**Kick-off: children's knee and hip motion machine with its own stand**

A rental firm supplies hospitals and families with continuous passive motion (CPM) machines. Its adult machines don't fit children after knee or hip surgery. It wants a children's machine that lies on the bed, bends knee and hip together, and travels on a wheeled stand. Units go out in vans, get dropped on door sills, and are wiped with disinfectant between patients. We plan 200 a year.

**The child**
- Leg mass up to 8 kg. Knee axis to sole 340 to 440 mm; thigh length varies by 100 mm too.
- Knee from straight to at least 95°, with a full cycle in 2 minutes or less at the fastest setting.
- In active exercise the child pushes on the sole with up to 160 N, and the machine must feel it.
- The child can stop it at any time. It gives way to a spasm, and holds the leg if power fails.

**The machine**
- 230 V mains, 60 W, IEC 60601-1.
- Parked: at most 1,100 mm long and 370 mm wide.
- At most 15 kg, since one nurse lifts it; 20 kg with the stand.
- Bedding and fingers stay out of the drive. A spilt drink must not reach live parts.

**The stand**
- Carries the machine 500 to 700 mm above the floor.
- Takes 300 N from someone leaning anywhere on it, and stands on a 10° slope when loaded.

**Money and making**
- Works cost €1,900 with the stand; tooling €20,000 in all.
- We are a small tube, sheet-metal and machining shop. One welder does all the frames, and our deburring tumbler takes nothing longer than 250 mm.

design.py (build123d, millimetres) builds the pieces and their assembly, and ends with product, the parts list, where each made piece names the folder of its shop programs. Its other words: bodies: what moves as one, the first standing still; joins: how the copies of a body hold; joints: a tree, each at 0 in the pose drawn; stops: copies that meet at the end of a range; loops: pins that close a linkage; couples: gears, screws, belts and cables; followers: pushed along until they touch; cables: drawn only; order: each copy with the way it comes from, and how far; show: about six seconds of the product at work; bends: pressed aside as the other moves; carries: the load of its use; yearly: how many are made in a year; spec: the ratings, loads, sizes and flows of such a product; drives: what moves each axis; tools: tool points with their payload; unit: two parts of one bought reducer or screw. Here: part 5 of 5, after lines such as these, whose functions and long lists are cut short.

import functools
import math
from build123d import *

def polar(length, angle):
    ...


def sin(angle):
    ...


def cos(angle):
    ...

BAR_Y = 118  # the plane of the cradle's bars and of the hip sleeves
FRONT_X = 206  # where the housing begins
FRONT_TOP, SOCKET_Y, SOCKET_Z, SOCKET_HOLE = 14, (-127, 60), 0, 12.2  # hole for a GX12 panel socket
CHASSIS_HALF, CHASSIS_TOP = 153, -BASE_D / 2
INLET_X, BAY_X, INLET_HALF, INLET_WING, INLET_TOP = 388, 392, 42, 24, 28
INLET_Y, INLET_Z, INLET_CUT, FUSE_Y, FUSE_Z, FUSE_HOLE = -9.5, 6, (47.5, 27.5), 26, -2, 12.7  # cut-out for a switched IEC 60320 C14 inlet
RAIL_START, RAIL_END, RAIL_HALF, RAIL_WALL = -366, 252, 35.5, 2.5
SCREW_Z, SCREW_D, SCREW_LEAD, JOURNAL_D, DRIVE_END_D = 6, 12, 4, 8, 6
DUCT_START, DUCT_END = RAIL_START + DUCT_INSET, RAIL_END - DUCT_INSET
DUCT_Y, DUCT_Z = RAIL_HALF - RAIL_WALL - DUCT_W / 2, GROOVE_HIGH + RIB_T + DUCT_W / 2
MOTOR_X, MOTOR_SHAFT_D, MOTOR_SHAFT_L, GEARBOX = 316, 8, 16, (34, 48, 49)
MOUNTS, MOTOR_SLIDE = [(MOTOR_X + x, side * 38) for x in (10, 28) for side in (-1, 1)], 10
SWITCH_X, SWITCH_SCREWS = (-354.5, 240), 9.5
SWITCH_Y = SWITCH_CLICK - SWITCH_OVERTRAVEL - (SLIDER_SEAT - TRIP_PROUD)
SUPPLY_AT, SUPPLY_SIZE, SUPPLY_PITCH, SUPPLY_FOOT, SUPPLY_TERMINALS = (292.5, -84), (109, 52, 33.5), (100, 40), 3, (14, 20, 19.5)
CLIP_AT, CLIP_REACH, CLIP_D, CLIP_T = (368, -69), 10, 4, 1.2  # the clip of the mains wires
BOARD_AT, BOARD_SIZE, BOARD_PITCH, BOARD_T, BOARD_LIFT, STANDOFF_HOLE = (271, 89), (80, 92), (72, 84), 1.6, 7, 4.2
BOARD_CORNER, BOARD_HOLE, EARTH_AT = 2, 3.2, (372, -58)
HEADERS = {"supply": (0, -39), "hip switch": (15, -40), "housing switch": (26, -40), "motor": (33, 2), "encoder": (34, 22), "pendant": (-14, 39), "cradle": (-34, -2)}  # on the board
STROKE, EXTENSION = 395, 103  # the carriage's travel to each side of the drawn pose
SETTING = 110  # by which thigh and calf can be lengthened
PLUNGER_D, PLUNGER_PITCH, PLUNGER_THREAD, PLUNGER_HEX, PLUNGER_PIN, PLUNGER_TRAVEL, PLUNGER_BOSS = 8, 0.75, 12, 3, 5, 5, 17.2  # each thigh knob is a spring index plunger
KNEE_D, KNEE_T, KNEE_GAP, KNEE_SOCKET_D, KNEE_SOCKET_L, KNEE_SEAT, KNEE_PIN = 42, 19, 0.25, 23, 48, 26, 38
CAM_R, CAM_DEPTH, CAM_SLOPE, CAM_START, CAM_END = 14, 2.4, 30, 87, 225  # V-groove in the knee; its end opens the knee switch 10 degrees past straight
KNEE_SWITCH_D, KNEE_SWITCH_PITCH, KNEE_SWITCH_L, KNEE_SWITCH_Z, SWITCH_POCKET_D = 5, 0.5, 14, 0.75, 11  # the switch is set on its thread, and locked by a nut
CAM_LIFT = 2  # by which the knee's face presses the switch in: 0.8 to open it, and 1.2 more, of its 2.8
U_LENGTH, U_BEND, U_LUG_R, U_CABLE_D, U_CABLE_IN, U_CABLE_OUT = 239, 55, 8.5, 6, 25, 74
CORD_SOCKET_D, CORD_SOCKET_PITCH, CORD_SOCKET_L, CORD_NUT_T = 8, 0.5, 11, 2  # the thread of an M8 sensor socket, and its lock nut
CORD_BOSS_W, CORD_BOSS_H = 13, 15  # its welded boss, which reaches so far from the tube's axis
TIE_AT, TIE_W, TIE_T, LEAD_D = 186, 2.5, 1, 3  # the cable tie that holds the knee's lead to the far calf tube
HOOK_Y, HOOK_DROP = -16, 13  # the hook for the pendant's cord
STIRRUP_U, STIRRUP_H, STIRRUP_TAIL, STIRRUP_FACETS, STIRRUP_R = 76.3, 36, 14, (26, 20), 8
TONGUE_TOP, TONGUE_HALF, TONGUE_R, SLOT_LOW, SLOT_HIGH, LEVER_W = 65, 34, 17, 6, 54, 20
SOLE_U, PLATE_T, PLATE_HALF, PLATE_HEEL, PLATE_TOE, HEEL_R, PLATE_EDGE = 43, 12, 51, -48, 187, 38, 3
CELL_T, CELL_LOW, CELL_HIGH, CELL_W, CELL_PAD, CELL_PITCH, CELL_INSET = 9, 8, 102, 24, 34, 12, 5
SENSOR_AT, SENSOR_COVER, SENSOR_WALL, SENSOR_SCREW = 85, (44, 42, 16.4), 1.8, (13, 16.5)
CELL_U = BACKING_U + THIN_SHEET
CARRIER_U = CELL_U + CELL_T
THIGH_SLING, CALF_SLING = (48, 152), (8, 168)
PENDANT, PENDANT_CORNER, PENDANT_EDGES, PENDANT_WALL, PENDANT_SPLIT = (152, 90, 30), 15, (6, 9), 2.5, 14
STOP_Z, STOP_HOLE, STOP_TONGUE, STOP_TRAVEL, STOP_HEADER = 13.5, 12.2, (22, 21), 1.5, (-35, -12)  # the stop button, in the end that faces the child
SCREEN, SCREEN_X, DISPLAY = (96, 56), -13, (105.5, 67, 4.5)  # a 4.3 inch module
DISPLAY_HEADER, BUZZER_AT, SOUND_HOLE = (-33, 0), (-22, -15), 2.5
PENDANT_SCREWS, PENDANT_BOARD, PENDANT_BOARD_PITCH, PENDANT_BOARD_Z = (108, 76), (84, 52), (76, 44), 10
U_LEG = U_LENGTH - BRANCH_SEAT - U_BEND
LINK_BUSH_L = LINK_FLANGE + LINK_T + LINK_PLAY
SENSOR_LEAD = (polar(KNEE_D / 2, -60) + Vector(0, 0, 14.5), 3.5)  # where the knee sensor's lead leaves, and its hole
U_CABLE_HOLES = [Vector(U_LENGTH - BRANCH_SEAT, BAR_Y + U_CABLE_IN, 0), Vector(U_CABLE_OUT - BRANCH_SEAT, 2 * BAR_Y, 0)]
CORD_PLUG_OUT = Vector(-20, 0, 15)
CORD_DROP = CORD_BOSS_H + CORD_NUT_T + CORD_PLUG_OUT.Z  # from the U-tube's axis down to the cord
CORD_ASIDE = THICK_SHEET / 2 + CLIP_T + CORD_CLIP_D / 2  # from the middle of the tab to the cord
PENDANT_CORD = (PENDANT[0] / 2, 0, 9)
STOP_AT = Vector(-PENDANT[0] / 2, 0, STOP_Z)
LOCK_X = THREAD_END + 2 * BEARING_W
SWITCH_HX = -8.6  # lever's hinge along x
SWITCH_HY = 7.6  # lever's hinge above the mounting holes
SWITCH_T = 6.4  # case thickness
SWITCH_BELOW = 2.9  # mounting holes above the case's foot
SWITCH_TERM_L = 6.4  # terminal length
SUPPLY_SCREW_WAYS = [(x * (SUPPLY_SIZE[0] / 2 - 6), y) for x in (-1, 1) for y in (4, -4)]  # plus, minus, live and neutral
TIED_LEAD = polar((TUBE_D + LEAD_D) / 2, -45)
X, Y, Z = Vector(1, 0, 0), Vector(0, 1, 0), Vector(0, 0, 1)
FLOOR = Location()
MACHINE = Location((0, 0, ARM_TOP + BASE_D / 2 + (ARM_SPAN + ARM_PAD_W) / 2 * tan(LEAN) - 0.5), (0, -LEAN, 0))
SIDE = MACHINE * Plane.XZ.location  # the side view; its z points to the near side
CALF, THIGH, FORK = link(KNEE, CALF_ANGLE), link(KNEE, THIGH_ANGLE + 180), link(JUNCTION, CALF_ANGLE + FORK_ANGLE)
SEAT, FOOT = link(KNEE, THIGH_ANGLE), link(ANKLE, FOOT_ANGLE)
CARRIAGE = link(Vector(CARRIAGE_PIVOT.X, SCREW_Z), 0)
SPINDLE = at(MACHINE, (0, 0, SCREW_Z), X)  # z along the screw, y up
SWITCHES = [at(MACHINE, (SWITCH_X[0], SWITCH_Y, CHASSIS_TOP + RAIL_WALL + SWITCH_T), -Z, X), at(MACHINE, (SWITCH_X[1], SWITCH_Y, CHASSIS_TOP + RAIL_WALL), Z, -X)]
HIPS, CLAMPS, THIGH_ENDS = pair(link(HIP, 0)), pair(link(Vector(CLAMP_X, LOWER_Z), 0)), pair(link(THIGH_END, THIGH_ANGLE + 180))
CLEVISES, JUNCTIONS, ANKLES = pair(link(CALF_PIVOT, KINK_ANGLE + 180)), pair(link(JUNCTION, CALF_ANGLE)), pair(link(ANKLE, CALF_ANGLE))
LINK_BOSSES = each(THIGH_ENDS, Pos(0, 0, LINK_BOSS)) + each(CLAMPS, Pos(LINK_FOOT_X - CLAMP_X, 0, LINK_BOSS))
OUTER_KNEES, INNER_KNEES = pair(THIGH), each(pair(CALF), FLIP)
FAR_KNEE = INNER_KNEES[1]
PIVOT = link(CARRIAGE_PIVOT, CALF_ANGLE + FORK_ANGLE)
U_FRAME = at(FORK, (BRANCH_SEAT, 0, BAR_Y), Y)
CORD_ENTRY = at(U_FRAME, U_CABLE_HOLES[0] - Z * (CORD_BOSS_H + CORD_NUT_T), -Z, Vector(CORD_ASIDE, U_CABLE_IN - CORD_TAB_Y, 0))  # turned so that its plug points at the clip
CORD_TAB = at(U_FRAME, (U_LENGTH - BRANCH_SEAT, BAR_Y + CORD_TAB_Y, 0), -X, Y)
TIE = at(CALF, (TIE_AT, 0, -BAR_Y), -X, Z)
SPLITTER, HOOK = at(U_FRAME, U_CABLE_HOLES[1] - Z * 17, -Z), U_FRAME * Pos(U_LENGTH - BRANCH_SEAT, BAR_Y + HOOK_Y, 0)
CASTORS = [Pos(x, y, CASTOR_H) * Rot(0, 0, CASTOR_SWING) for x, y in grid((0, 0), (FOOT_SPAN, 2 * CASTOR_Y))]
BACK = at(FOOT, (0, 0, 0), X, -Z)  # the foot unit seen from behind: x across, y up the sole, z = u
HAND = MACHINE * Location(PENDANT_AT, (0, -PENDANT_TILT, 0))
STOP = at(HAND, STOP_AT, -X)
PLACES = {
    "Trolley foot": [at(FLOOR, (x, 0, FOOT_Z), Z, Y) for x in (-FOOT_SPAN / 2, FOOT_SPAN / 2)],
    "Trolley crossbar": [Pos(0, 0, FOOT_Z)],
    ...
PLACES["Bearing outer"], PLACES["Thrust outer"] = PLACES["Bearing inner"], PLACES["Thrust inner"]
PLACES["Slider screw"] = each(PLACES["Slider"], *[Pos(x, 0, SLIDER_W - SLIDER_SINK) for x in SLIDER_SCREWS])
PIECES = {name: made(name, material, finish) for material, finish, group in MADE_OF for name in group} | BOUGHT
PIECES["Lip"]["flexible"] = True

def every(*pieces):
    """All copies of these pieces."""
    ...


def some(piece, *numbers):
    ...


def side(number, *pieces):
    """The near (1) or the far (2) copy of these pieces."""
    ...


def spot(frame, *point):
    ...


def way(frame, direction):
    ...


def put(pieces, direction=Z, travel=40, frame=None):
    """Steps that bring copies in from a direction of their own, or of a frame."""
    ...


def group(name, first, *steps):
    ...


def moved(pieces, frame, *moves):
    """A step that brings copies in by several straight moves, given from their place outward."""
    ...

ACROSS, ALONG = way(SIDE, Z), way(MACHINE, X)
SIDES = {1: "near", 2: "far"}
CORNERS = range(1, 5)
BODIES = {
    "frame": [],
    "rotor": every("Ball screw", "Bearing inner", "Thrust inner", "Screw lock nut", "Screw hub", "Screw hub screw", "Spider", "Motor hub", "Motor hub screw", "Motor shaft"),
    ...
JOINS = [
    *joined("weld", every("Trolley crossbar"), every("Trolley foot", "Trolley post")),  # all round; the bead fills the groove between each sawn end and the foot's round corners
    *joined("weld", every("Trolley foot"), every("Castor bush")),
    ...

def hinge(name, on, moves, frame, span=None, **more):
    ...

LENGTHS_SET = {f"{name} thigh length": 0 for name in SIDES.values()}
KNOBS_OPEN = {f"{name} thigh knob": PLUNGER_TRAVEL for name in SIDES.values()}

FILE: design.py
# The carriage has its whole range with the longest thigh; with the shortest it runs from -395 to -10. The knee sensor ends the stroke.
# At every thigh length the knee switch bars further extension 10 degrees past straight, and rubber stops on the lower tubes catch the knee at 24,
#   9 mm of travel short of the linkage's dead centre. It is drawn parked on them, where it sinks when the thigh is shortened by hand.
# The knee switch is set with the knee held at that angle: it is screwed in until it opens, and locked. It comes out under the far knee's inner cap.
# Each limit switch is set on the bench, with the slider's foot on its roller: it is pushed across until it opens, then 0.6 further, and its screws are tightened.
# The thigh frame follows the child's thigh best at the long settings; at the short ones it lags behind past 75 degrees of flexion.
#   The controller works the setting and the leg's own angle out from knee sensor and encoder, and ends the stroke by that angle.
# Both sides are set to the same length, with the knee lifted off its stops. The thigh goes in steps of 10, the calf without steps.
JOINTS = [
    {"name": "carriage", "type": "slide", "on": "frame", "moves": "carriage", "at": spot(CARRIAGE, 0, 0, 0), "axis": ALONG, "range": [-STROKE, EXTENSION],
     "after": {name: SETTING for name in LENGTHS_SET}},
    hinge("screw", "frame", "rotor", SPINDLE, axis=ALONG),
    hinge("carriage pivot", "carriage", "calf", PIVOT),
    hinge("knee", "calf", "thigh", CALF),
    {"name": "knee switch", "type": "slide", "on": "calf", "moves": "knee switch pin", "at": spot(FAR_KNEE, 0, CAM_R, 0), "axis": way(FAR_KNEE, -Z), "range": [0, CAM_LIFT]},
    *[joint for k, name in SIDES.items() for joint in (
        hinge(f"{name} hip", "frame", f"{name} hip rod", HIPS[k - 1]),
        {"name": f"{name} thigh length", "type": "slide", "on": f"{name} hip rod", "moves": f"{name} lower tube", "at": spot(CLAMPS[k - 1], 0, 0, 0), "axis": ALONG, "range": [0, SETTING],
         "holds_by": side(k, "Thigh knob", "Hip rod"), "after": KNOBS_OPEN | {"carriage": -10}},
        {"name": f"{name} thigh knob", "type": "slide", "on": f"{name} lower tube", "moves": f"{name} thigh knob", "at": spot(CLAMPS[k - 1], 0, 0, PLUNGER_BOSS), "axis": way(CLAMPS[k - 1], Z),
         "range": [0, PLUNGER_TRAVEL]},
        hinge(f"{name} link", f"{name} lower tube", f"{name} link", LINK_BOSSES[k + 1]),
        {"name": f"{name} calf length", "type": "slide", "on": "calf", "moves": f"{name} calf rod", "at": spot(JUNCTIONS[k - 1], 0, 0, 0), "axis": way(CALF, X), "range": [0, SETTING],
         "holds_by": side(k, "Calf knob", "Calf rod")})],
    hinge("ankle", "near calf rod", "stirrup", ANKLES[0], [-17, 43], holds_by=side(1, "Stirrup rosette", "Ankle rosette")),
    {"name": "foot", "type": "turn-slide", "on": "stirrup", "moves": "foot", "at": spot(BACK, 0, LEVER_W, STIRRUP_U), "axis": way(BACK, Y), "about": way(BACK, Z),
     "range": {"slide": [SLOT_LOW - LEVER_W, SLOT_HIGH - LEVER_W], "turn": [-30, 30]}, "holds_by": ["Friction washer-1", "Stirrup-1"]},
    # The pendant lies in the thigh sling, and is picked up by hand before the machine runs
    {"name": "pendant", "type": "slide", "on": "frame", "moves": "pendant", "at": spot(HAND, 0, 0, 0), "axis": way(HAND, Y * -sin(30) + Z * cos(30)), "range": [0, 440], "loose": True},
    {"name": "stop button", "type": "slide", "on": "pendant", "moves": "stop button", "at": spot(STOP, 0, 0, 0), "axis": way(STOP, -Z), "range": [0, STOP_TRAVEL]},
    *[hinge(f"switch {k}", "frame", f"switch lever {k}", SWITCHES[k - 1] * Pos(SWITCH_HX, SWITCH_HY, SWITCH_T / 2), [0, 10.5], axis=way(SWITCHES[k - 1], -Z)) for k in (1, 2)],
    *[joint for k in CORNERS for joint in (
        hinge(f"swivel {k}", "frame", f"castor {k}", CASTORS[k - 1], axis=[0, 0, 1]),
        hinge(f"wheel {k}", f"castor {k}", f"wheel {k}", PLACES["Castor wheel"][k - 1], axis=way(CASTORS[k - 1], Y)))],
]

LOOPS = [
    *[{"between": [f"{name} lower tube", "calf"], "at": spot(CLEVISES[k - 1], 0, 0, 0), "axis": ACROSS} for k, name in SIDES.items()],
    *[{"between": [f"{name} link", "thigh"], "at": spot(LINK_BOSSES[k - 1], 0, 0, LINK_BUSH_L / 2), "axis": ACROSS} for k, name in SIDES.items()],
    {"between": ["far calf rod", "stirrup"], "at": spot(ANKLES[1], 0, 0, 0), "axis": ACROSS},
]

UP, DOWN = Z, -Z
SWITCH_PARTS = ("Limit switch", "Switch lever", "Switch terminals")


def knee(k):
    """Steps that close one knee hinge with its axle and circlip."""
    return [*put(side(k, "Knee axle")), *put(side(k, "Knee circlip"))]


ORDER = [
    # The trolley
    {"put": every("Trolley crossbar")},
    *put(some("Trolley foot", 1), -X, frame=FLOOR), *put(some("Trolley foot", 2), X, frame=FLOOR),
    *put(every("Castor bush"), DOWN), *put(every("Trolley post"), UP, frame=FLOOR),
    *group("trolley top", every("Trolley beam"), put(some("Trolley arm", 1), -X, frame=FLOOR), put(some("Trolley arm", 2), X, frame=FLOOR), put(every("Tube insert"))),

    *put(["@trolley top"], frame=FLOOR), *put(every("Arm pad")), *put(every("Arm end")), *put(every("Arm screw")), *put(every("Foot plug")),
    *[step for k in CORNERS for step in put(side(k, "Castor head", "Castor fork", "Castor pedal", "Castor wheel"), DOWN, frame=FLOOR)],
    # The screw drive in its rail
    *group("nut", every("Carriage"), put(every("Slider")), put(every("Slider screw")), put(some("Nut washer", 1, 2), DOWN), put(every("Ball screw", "Ball nut"), -X, 650, MACHINE),
           put(some("Nut washer", 3, 4), DOWN), put(every("Nut screw"))),
    *group("thrust end", every("Thrust block"), *(put(side(k, "Thrust inner", "Thrust outer")) for k in (1, 2)), put(some("Buffer post", 3, 4)), put(every("Housing buffer")), put(some("Tube grommet", 2))),
    *group("floating end", every("End block"), put(some("Buffer post", 1, 2)), put(every("Hip buffer"))),
    # The 608 is pressed on the screw by a sleeve on its inner ring, with the screw's other end on the anvil; the end block then slips over it
    *group("rail", every("Rail"), moved(every("Lead duct"), MACHINE, (0, -DUCT_Y, 0), (0, 0, 40)),
           put(side(1, *SWITCH_PARTS), -X, frame=MACHINE), put(some("Switch plate", 1), -X, frame=MACHINE), put(some("Switch washer", 1, 2)), put(some("Switch screw", 1, 2)),
           put(["@nut"], X, 650, MACHINE), put(every("Bearing inner", "Bearing outer"), DOWN),
           put(side(2, *SWITCH_PARTS), X, frame=MACHINE), put(some("Switch plate", 2), X, frame=MACHINE), put(some("Switch washer", 3, 4)), put(some("Switch screw", 3, 4)),
           put(["@thrust end"], X, 80, MACHINE), put(["@floating end"], -X, 40, MACHINE), put(every("Port screw")), put(some("Screw lock nut", 1)), put(some("Screw lock nut", 2)),
           put(every("Retainer")), put(every("Retainer screw")), put(every("Screw hub")), put(every("Screw hub screw")), put(every("Spider")),
           put(every("Lip")), put(every("Rail strip")), put(every("Strip screw"))),
    *group("motor", every("Motor bracket"), put(every("Rubber mount"), DOWN), put(some("Mount nut", 1, 2, 3, 4)), put(every("Gear motor", "Motor shaft")), put(every("Motor screw")),
           put(every("Motor hub")), put(every("Motor hub screw"))),
    # The cradle
    *[step for k, name in SIDES.items() for step in group(
        f"{name} thigh bar", side(k, "Thigh tube"), put(side(k, "Knee half"), -X), put(side(k, "Thigh end"), X), put(some("Tube pin", k, k + 2)), put(side(k, "Link insert")), put(side(k, "Knee dowel")))],
    *[step for k, name in SIDES.items() for step in group(
        f"{name} calf bar", side(k, "Calf tube"), put([["Knee half-3", "Knee sensor half-1"][k - 1]], -X), put(side(k, "Calf collar"), X, 180), put(side(k, "Junction"), X, 80),
        put(side(k + 4, "Tube pin")), put(some("Collar pin", 2 * k - 1, 2 * k)), put(side(k, "Junction screw")))],
    *[step for k, name in SIDES.items() for step in group(
        f"{name} lower tube", side(k, "Lower tube"), put(side(k, "Clevis"), -X), put(side(k, "Thigh clamp"), -X, 80), put(side(k, "Knee stop"), Y), put(side(k + 2, "Link insert")),
        put(side(k, "Hip rod"), -X, 180, MACHINE), put(side(k, "Plunger body", "Thigh knob")))],
    *[step for k, name in SIDES.items() for step in group(f"{name} calf rod", side(k, "Calf rod"), put(side(k, "Ankle block"), X), put(side(k, "Ankle pin")), put(side(k, "Ankle rosette"), DOWN))],
    *[step for k, name in SIDES.items() for step in group(
        f"{name} bar", [f"@{name} calf bar"], *(put([copy], Z, frame=OUTER_KNEES[k - 1]) for copy in (f"Knee shim-{k + 2}", f"Knee spring-{k}", f"Knee shim-{k}", f"@{name} thigh bar")), knee(k))],
    *group("cradle", every("U tube"), put(every("U lug"), X), put(every("Cord boss")), put(every("Cord tab"), Y), put(every("Cord nut")), put(every("Cord socket")),
           put(some("Tube grommet", 1)), put(every("Cord splitter")), put(every("Cord hook"), DOWN),
           put(["@near bar", "@far bar"], -X, 60, FORK), put(some("Tube pin", 7, 8)), put(every("Knee switch", "Knee switch pin")), put(every("Knee switch nut")),
           put(some("Knee dowel", 3)), put(every("Knee sensor", "Knee sensor shaft")), put(every("Knee cap")), put(every("Knee cap screw")), [{"put": every("Cable tie"), "in_place": "tied"}],
           put(every("Thigh bow"), -Y, 60, SEAT), put(every("Bow cap")),
           put(["@near calf rod", "@far calf rod"], X, 180, CALF), put(every("Calf knob")),
           put(every("Clevis bush")), put(["@near lower tube", "@far lower tube"], X, 40, CLEVISES[0]), put(every("Clevis screw")), put(some("Pivot nut", 4, 5)),
           put(every("Link bush")), put(some("Curved link", 1), Z, frame=SIDE), put(some("Curved link", 2), -Z, frame=SIDE), put(every("Link washer")),
           put(every("Upper link screw", "Lower link screw")), put(some("Fork bush", 1, 2))),
    *group("foot", every("Backing plate"), put(every("Foot plate")), put(every("Foot plate screw")), put(every("Load cell")), put(every("Cell sleeve"), DOWN), put(every("Cell washer")), put(every("Cell screw")),
           put(every("Foot carrier")), put(every("Carrier screw")), put(every("Friction washer")), put(every("Sensor cover")), put(every("Sensor cover screw")),
           [{"put": every("Toe strap", "Heel strap"), "in_place": "threaded"}]),
    *group("foot unit", every("Stirrup"), put(every("Clinch nut")), put(every("Stirrup rosette"), DOWN), put(["@foot"], -Z, 100, BACK),
           put(every("Lever washer")), put(every("Clamping lever")), put(every("Line plug"), -Y)),
    *group("pendant top", every("Pendant top"), put(every("Display"), DOWN)),
    *group("pendant", every("Pendant base"), put(every("Cord grommet")), put(every("Stop switch", "Stop button")), moved(every("Stop nut"), HAND, (24, 0, 0), (0, 0, 30)),
           put(every("Pendant board")), put(every("Pendant board screw")), put(["@pendant top"], Z, frame=HAND), put(every("Pendant screw"))),
    # The machine
    *group("machine", every("Chassis"), put(every("Front wall"), DOWN), put(every("Side tube"), -X), put(every("Bumper"), Z, frame=MACHINE),
           moved(every("Inlet plate"), MACHINE, (-25, 0, 0), (0, 0, 60)), put(every("Hip bridge"), -Y), put(every("Hip sleeve"), -X, 160), put(every("Hip gusset")),
           put(every("Tube plug")), put(every("Board standoff"), DOWN),
           put(every("Hip fork"), -X), put(every("Fork pin")), put(["@rail"], Z, 60, MACHINE), put(some("Base screw", 3, 4)), put(every("Base washer")), put(some("Base screw", 1, 2)),
           moved(["@motor"], MACHINE, (MOTOR_SLIDE, 0, 0), (0, 0, 80)), put(some("Mount nut", 5, 6, 7, 8)),
           put(every("Inlet gasket")), put(every("Mains inlet", "Fuse holder")), put(every("Pendant socket", "Socket"), DOWN, 15), moved(some("Panel nut", 1), MACHINE, (-24.5, 0, 0), (0, 0, 60)), put(some("Panel nut", 2, 3)),
           put(every("Earth screw")), *(put([copy]) for copy in ("Toothed washer-1", "Earth nut-1", "Earth terminal-1", "Earth washer-1", "Earth nut-2")),
           put(every("Power supply")), put(every("Supply screw")), put(every("Mains clip")), put(every("Clip screw")), moved(every("Control board"), MACHINE, (0, 0, 60)), put(every("Board screw")),
           put(every("Cover pillar")), put(some("Base screw", 5, 6)), put(every("Tray"), DOWN), put(every("Tray screw")), put(every("Housing pad", "Hip pad"), DOWN),
           put(every("Housing seal"), Z, frame=MACHINE), put(every("Cover bar")), put(every("Cover"), Z, 100), put(every("Cover screw", "Cover middle screw")),
           put(some("Fork bush", 3)), put(["@cradle"], Z, 80, MACHINE), put(every("Pivot washer")), put(every("Pivot screw")), put(some("Pivot nut", 1, 2, 3)),
           put(["@foot unit"], Y, 100, FOOT), put(every("Ankle knob"), Z, 60), put(every("Pendant plug", "Cable plug")), put(every("Dust cap"), DOWN),
           moved(every("Cord plug"), CORD_ENTRY, (0, 0, 7), (0, -30, 0)), put(every("Cord clip")), put(every("Cord clip screw")),
           [{"put": every("Thigh strap", "Calf strap"), "in_place": "threaded"}, *({"put": [slide], "along": strap} for slide, strap in zip(every("Strap slide"), every("Thigh strap", "Calf strap")))],
           put(every("Strap clip"), Y), put(every("Thigh sling", "Calf sling"), Y, 100)),
    *put(["@machine"], Z, 100, FLOOR), {"put": every("Trolley drive strap", "Trolley hip strap"), "in_place": "threaded"}, *put(["@pendant"], Z, 120, HAND),
]


def route(body, frame, *points, start=None, end=None):
    """Points of a cable on one body, each with the direction in which the cable passes it."""
    points = [Vector(p) for p in points]
    steps = [(b - a).normalized() for a, b in zip(points, points[1:])]
    lines = [start or (steps or [end])[0], *(a + b for a, b in zip(steps, steps[1:])), end or (steps or [start])[-1]]
    return [[body, spot(frame, *p), way(frame, Vector(line).normalized())] for p, line in zip(points, lines)]


def coil(body, frame, radius, pitch, side, *points):
    """The coiled length of a cord about a line through these points; it begins and ends towards side."""
    line = Edge.make_spline([Vector(p) for p in points])
    quarters, through = 4 * round(line.length / pitch), []
    for k in range(quarters + 1):
        ahead = line % (k / quarters)
        out = (side - ahead * side.dot(ahead)).normalized().rotate(Axis((0, 0, 0), ahead), 90 * k)
        through.append([body, spot(frame, *(line @ (k / quarters) + out * radius)), way(frame, (ahead.cross(out) * radius + ahead * (pitch / 2 / math.pi)).normalized())])
    return through


def cable(d, colour, *runs):
    return {"d": d, "finish": f"{colour} rubber", "through": [point for run in runs for point in run]}


def wire(d, colour, *points, start=None, end=None):
    return cable(d, colour, route("frame", MACHINE, *points, start=start, end=end))


def terminal(number, above=0):
    """A terminal of the supply: 1 plus, 2 minus, 3 live, 4 neutral."""
    x, y = SUPPLY_SCREW_WAYS[number - 1]
    return SUPPLY_AT[0] + x, SUPPLY_AT[1] + y, CHASSIS_TOP + BOARD_LIFT + SUPPLY_TERMINALS[2] - 1 + above


def clipped(aside, along):
    """A mains wire in its clip."""
    return CLIP_AT[0] - CLIP_REACH + aside, CLIP_AT[1] + along, CHASSIS_TOP + CLIP_T + CLIP_D / 2


def header(name, aside=0, above=0):
    return BOARD_AT[0] + HEADERS[name][0] + aside, BOARD_AT[1] + HEADERS[name][1], CHASSIS_TOP + BOARD_LIFT + BOARD_T + above


TAG_X = INLET_X - 24
U_CORNER = Vector(U_LEG, 2 * BAR_Y - U_BEND, 0)
SWITCH_TAGS, SWITCH_TAG_Z = SWITCH_Y + SWITCH_BELOW + SWITCH_TERM_L - 1, CHASSIS_TOP + RAIL_WALL + SWITCH_T / 2
CELL_OUTLET = (-SENSOR_COVER[0] / 2 - 5.5, SENSOR_AT + 2, CELL_U + 9)

# Mains, 100 to 240 V, 60 VA: inlet with two-pole switch and a 2 A fuse in the live, a second fuse in the neutral; every tab is insulated. Both wires are clipped
#   to the chassis and end at the supply's far end, some 70 from any low-voltage wire. The earth has its own stud, with a toothed washer on steel masked from the powder.
#   The cover has no hood over the inlet, so inlet and fuse holder are sealed, in themselves and to their plate, against what is spilt on it.
# 24 V, 2.5 A, from the medical supply: the control board, with a 2 A fuse. Its relay feeds the H-bridge only while the stop line is closed.
#   Each limit switch, wired on its common and its closed tag, breaks the motor's lead; a diode across it lets the carriage run back.
#   The hip switch has a plug of 2 ways and the housing switch of 3, the supply of 2 and the motor of 3, so that none can be swapped.
#   The worm gear holds the leg without power.
# The controller sets the bridge's current limit for each child, and reads the current at 3 V an ampere, or 2.6 mV a newton at the carriage, to reverse on a spasm.
#   Two comparators on the knee sensor cap that limit, whatever the firmware does: 1 A (680 N) near straight, 0.65 A (280 N) from 15 degrees of flexion
#   and 0.55 A (170 N) from 60, or if the sensor's signal is lost. The knee then gets 75 N m at most; leg and cradle ask 250, 135 and 55 N of these three.
# The stop button's closed contact lies in the relay's coil circuit, in series with a transistor of each controller; pressed, it latches open.
# 5 V, 0.5 A, from the board's converter: the motor's encoder and, by way of 3.3 V, controller, knee sensor, load cell and its amplifier.
# The knee switch holds a gate open between controller and bridge. With the switch or its wire open, an order to straighten the knee lets the motor coast,
#   while braking and bending work as before; the controller reads the switch too.
# 24 V, 0.1 A, through the near socket, of 5 pins: the pendant, with its own 5 V converter, touch display, RS-485 link and stop line.
#   A TVS array at the cord's header on each board takes static discharges off the link.
#   Its transceivers are fail-safe: they read a line that is idle, open or shorted as high, so it needs no bias resistors.
# The far socket, of 7 pins, takes the cradle's coiled cord, which hangs behind the rail and is clipped before its plug; a full stroke draws its coil out to twice its length
#   A fixed lead runs on inside the U-tube to a splitter, and from there to the knee and, by way of the line plug, to the load cell.
CABLES = [
    wire(2, "brown", (TAG_X, 4.5, 0), (TAG_X - 5, -8, -3), (TAG_X - 7, -32, -8), clipped(-1, 8), clipped(-1, -6), (356, -82, -2), (353, -81, 16), (348, -80, 26), terminal(3, 7), terminal(3), start=-Y, end=-Z),
    wire(2, "blue", (TAG_X, 4.5, 12), (TAG_X - 1, 16, 20), (TAG_X - 1, FUSE_Y, FUSE_Z + 2), start=Z, end=-Z),
    wire(2, "blue", (TAG_X + 5, FUSE_Y, FUSE_Z + 6), (TAG_X + 5, FUSE_Y - 2, 20), (TAG_X + 3, 10, 30), (TAG_X - 4, -12, 24), (TAG_X - 5, -34, 0), clipped(1, 14), clipped(1, 8), clipped(1, -6),
         (358.5, -85, -3), (355, -88, 16), (349, -88, 26), terminal(4, 7), terminal(4), start=Z, end=-Z),
    wire(2, "#7fae2e", (TAG_X, -24.5, 6), (TAG_X - 1, -33, -1), (EARTH_AT[0] - 7.5, EARTH_AT[1] + 13, CHASSIS_TOP + 5.7), start=-Y, end=-Y),
    wire(2, "red", terminal(1), terminal(1, 7), (244, -66, 24), (252, -53, 24), (268, -42, 28), (272, -20, 32), (274, 25, 32), header("supply", -2, 20), header("supply", -2), start=Z, end=-Z),
    wire(2, "black", terminal(2), terminal(2, 9), (246, -68, 27), (254, -55, 27), (271, -44, 30), (276, -20, 32), (278, 25, 32), header("supply", 2, 20), header("supply", 2), start=Z, end=-Z),
    wire(3.5, "black", (MOTOR_X + 16, 103, 20), (MOTOR_X + 4, 115, 24), header("motor", 0, 20), header("motor"), start=Y, end=-Z),
    wire(3, "grey", (MOTOR_X + 18, 103, 31), (MOTOR_X + 3, 116, 36), header("encoder", 0, 26), header("encoder"), start=Y, end=-Z),
    *[wire(1.2, "grey", (SWITCH_X[0] + tag, SWITCH_TAGS, SWITCH_TAG_Z), (SWITCH_X[0] + tag / 2 - 3, 9, SWITCH_TAG_Z), (x, 17, -4), (x, 21.5, 6), (x + 2, 24, z - 1), (x + 10, DUCT_Y, z - 1),
           *[(along, DUCT_Y, z - 1) for along in (DUCT_START, DUCT_END, DUCT_END + 4)],
           (RAIL_END, 29.2, z), (LOCK_X + 3, 29.2, z), (LOCK_X + 14, 38, z + 4), header("hip switch", tag / 6.4, 12), header("hip switch", tag / 6.4),
           start=Y, end=-Z) for tag, x, z in ((8, RAIL_START + 6, 13.3), (-8, RAIL_START + 4, 14.7))],
    *[wire(1.2, "orange", (SWITCH_X[1] + tag, SWITCH_TAGS, SWITCH_TAG_Z), (SWITCH_X[1] + tag / 2 + 2, 9, SWITCH_TAG_Z), (x, 17, -4), (x, 21.5, 6), (x + 0.5, 23.5, z - 1.5), (RAIL_END - 2.5, 27.2, z), (RAIL_END + 2, 27.8, z),
           (LOCK_X + 3, 27.8, z), (LOCK_X + 24, 36, z + 4), header("housing switch", tag / 3.2, 12), header("housing switch", tag / 3.2), start=Y, end=-Z)
      for tag, x, z in ((8, RAIL_END - 5.8, 13.3), (-8, RAIL_END - 7.2, 14.7))],
    cable(1.2, "grey", route("pendant", HAND, (*DISPLAY_HEADER, PENDANT_BOARD_Z + BOARD_T), (*DISPLAY_HEADER, PENDANT[2] - PENDANT_WALL - DISPLAY[2]), start=Z, end=Z)),
    *[cable(1.2, "red", route("pendant", HAND, STOP_AT + Vector(22, 2.5 * k, 0), STOP_AT + Vector(30, 2.5 * k - 3, 5), (STOP_HEADER[0] - 2, STOP_HEADER[1] + k, 19), (STOP_HEADER[0], STOP_HEADER[1] + k, PENDANT_BOARD_Z + BOARD_T),
                              start=X, end=-Z)) for k in (-1, 1)],
    cable(1.5, "white", route("foot", BACK, CELL_OUTLET, Vector(CELL_OUTLET) + Vector(4.5, 4.5, 0), Vector(-CELL_W / 2, SENSOR_AT + 6.5, CELL_U + 7), start=Y, end=X)),
    wire(3.5, "black", (FRONT_X + 10, SOCKET_Y[0], SOCKET_Z), (FRONT_X + 21, SOCKET_Y[0] + 6, 10), (229, -100, 19), (231, -68, 19), (246, -50, 19), (276, -46, 24), (284, -14, 38), (284, 20, 40), (272, 80, 32),
         header("pendant", 0, 14), header("pendant"), start=X, end=-Z),
    wire(3.5, "black", (FRONT_X + 10, SOCKET_Y[1], SOCKET_Z), (FRONT_X + 21, SOCKET_Y[1], 11), (FRONT_X + 27, SOCKET_Y[1] + 12, 20), header("cradle", 0, 12), header("cradle"), start=X, end=-Z),
    cable(4, "black", route("frame", MACHINE, (FRONT_X - 40, SOCKET_Y[0], SOCKET_Z), (134, -112, 14), (100, -66, 36), start=-X), route("frame", HOOK, (0, -6, -HOOK_DROP), (0, 4, -HOOK_DROP)),
          route("frame", MACHINE, (74, 14, 58), (64, 34, 46)),
          coil("frame", MACHINE, 7, 6.5, Z, (52, 49, 27), (25, 49, 1), (-40, 49, -1), (-110, 50, 3), (-150, 48, 46), (-163, 18, 92), (-195, 8, 100), (-228, 17, 100)),
          route("pendant", MACHINE, (-252, 20, 98), (-282, 12, 80)), route("pendant", HAND, Vector(PENDANT_CORD) + X * 10, Vector(PENDANT_CORD) - X * 6, (PENDANT_BOARD[0] / 2, 0, PENDANT_BOARD_Z + 4), start=-X, end=-X)),
    cable(1.5, "black", route("frame", MACHINE, (FRONT_X - 24, SOCKET_Y[0], SOCKET_Z - 6.5), (FRONT_X - 26, SOCKET_Y[0], SOCKET_Z - 20), start=-Z, end=-Z)),
    cable(3.5, "black", route("frame", MACHINE, (FRONT_X - 40, SOCKET_Y[1], SOCKET_Z), start=-X),
          coil("frame", MACHINE, 7, 4, Y, (156, 62, -4), (146, 66, -50), (128, 66, -86), (108, 66, -94), (88, 66, -82), (75, 66, -45), (70, 67, 14)),
          route("calf", CORD_TAB, (19, CORD_DROP + 9, CORD_ASIDE), (8, CORD_DROP, CORD_ASIDE), (-5, CORD_DROP, CORD_ASIDE), end=-X), route("calf", CORD_ENTRY, CORD_PLUG_OUT, start=X)),
    cable(3.5, "black", route("calf", U_FRAME, U_CABLE_HOLES[0] - Z * (CORD_BOSS_H + CORD_NUT_T - CORD_SOCKET_L), U_CABLE_HOLES[0] + Y * 2.5 - Z * 1.5, U_CABLE_HOLES[0] + Y * 12,
                              *(U_CORNER + polar(U_BEND, angle) for angle in range(0, 100, 10)),
                              U_CABLE_HOLES[1] + X * 12, U_CABLE_HOLES[1] - Z * 7, U_CABLE_HOLES[1] - Z * 12, start=Z, end=-Z)),
    cable(LEAD_D, "black", route("calf", SPLITTER, (0, 0, 5), start=Z), route("calf", U_FRAME, U_CABLE_HOLES[1] + Vector(-12, -9, -25), (8, 2 * BAR_Y - 15, -10), (-14, 2 * BAR_Y - 15, -6)),
          route("calf", TIE, TIED_LEAD * 1.75 - Z * 12, TIED_LEAD, end=Z), coil("calf", CALF, 4, 5, Y, (178, -14, 13 - BAR_Y), (128, -16, 16 - BAR_Y)), route("calf", CALF, (110, -22, 16 - BAR_Y), (50, -34, 15 - BAR_Y)),
          route("calf", FAR_KNEE, SENSOR_LEAD[0] + polar(3, -60), SENSOR_LEAD[0] - polar(KNEE_D / 2 - 6, -60), start=-polar(1, -60), end=-polar(1, -60))),
    *[cable(0.8, "grey", route("calf", FAR_KNEE, (x, CAM_R, KNEE_SWITCH_Z + KNEE_SWITCH_L), (x, CAM_R - 3, KNEE_T - 2), (x, 6.4, KNEE_T - 3), start=Z, end=-Y)) for x in (-1, 1)],
    cable(2.5, "black", route("calf", SPLITTER, (0, 0, 5), start=Z), route("calf", U_FRAME, U_CABLE_HOLES[1] + Vector(-2, -12, -28), U_CABLE_HOLES[1] + Vector(-4, -26, -16)),
          coil("foot", BACK, 4, 3, Y, (70, -42, 20), (42, -36, 62)), route("foot", BACK, (24, -31, CARRIER_U + 2), (9, -STIRRUP_H / 2 - 12, CARRIER_U + 2), end=-X)),
    cable(3, "white", route("foot", BACK, (-9, -STIRRUP_H / 2 - 12, CARRIER_U + 2), start=-X), coil("foot", BACK, 4.5, 4.5, X, (-26, -40, 66), (-29, 10, 68), (-30, SENSOR_AT - 14, 70)),
          route("foot", BACK, Vector(CELL_OUTLET) - Y * 4, CELL_OUTLET, start=Y, end=Y)),
]
# The motor idles on 0.4 A and gives 1 N m for each ampere more. Near straight the bridge holds it to 1 A, which is 0.6 N m at the screw, and the screw passes on 90% to its nut.
#   The sliders take a fifth of that; a leg asks up to 550 N, to be lifted off the knee stops.
THRUST = round(600 * 2 * math.pi / SCREW_LEAD * 0.9, -1)

product = {
    "name": "Children's knee and hip motion machine on a trolley",
    "yearly": 200,
    "pieces": PIECES,
    "bodies": BODIES,
    "joins": JOINS,
    "joints": JOINTS,
    "loops": LOOPS,
    "couples": [{"follows": "screw", "drive": "carriage", "ratio": -360 / SCREW_LEAD, "between": ["Ball screw-1", "Ball nut-1"], "unit": True}],
    "followers": [*({"joint": f"switch {k}", "between": [f"Switch lever-{k}", "Slider-1"], "toward": -1} for k in (1, 2)),
                  {"joint": "knee switch", "between": ["Knee switch pin-1", "Knee half-2"], "toward": 1}],
    "stops": [{"joint": "knee", "at": 0, "between": side(k, "Knee half", "Knee stop")} for k in SIDES],
    "bends": [[lip, "Carriage-1"] for lip in every("Lip")],
    "drives": [{"joint": "carriage", "by": ["Gear motor-1", "Motor shaft-1"], "rated": THRUST, "peak": THRUST, "speed": 150 / 60 * SCREW_LEAD}],
    "tools": [{"on": "Calf sling-1", "at": spot(CALF, sum(CALF_SLING) / 2, 0, 0), "payload_kg": 8}],  # a leg, which lies in both slings
    "cables": CABLES,
    "order": ORDER,
    "show": [{"move": {"pendant": 440}, "seconds": 0.6}, {"move": {"carriage": -STROKE, **LENGTHS_SET}, "seconds": 2.6}, {"move": {"carriage": -10, **LENGTHS_SET}, "seconds": 2.6}],
    "carries": [{"on": ["Calf sling-1"], "newtons": 30}, {"on": ["Thigh sling-1"], "newtons": 50}],
    "spec": {
        "grams": 17900,  # an estimate: 12 kg for the machine and 5.9 kg for its trolley
        "volts": 230,
        "watts": 60,
        "loads": [{"on": "Foot plate-1", "newtons": 160, "way": way(FOOT, X), "at": spot(FOOT, SOLE_U, 30, 0)}],  # the child's push in the active modes
    },
}
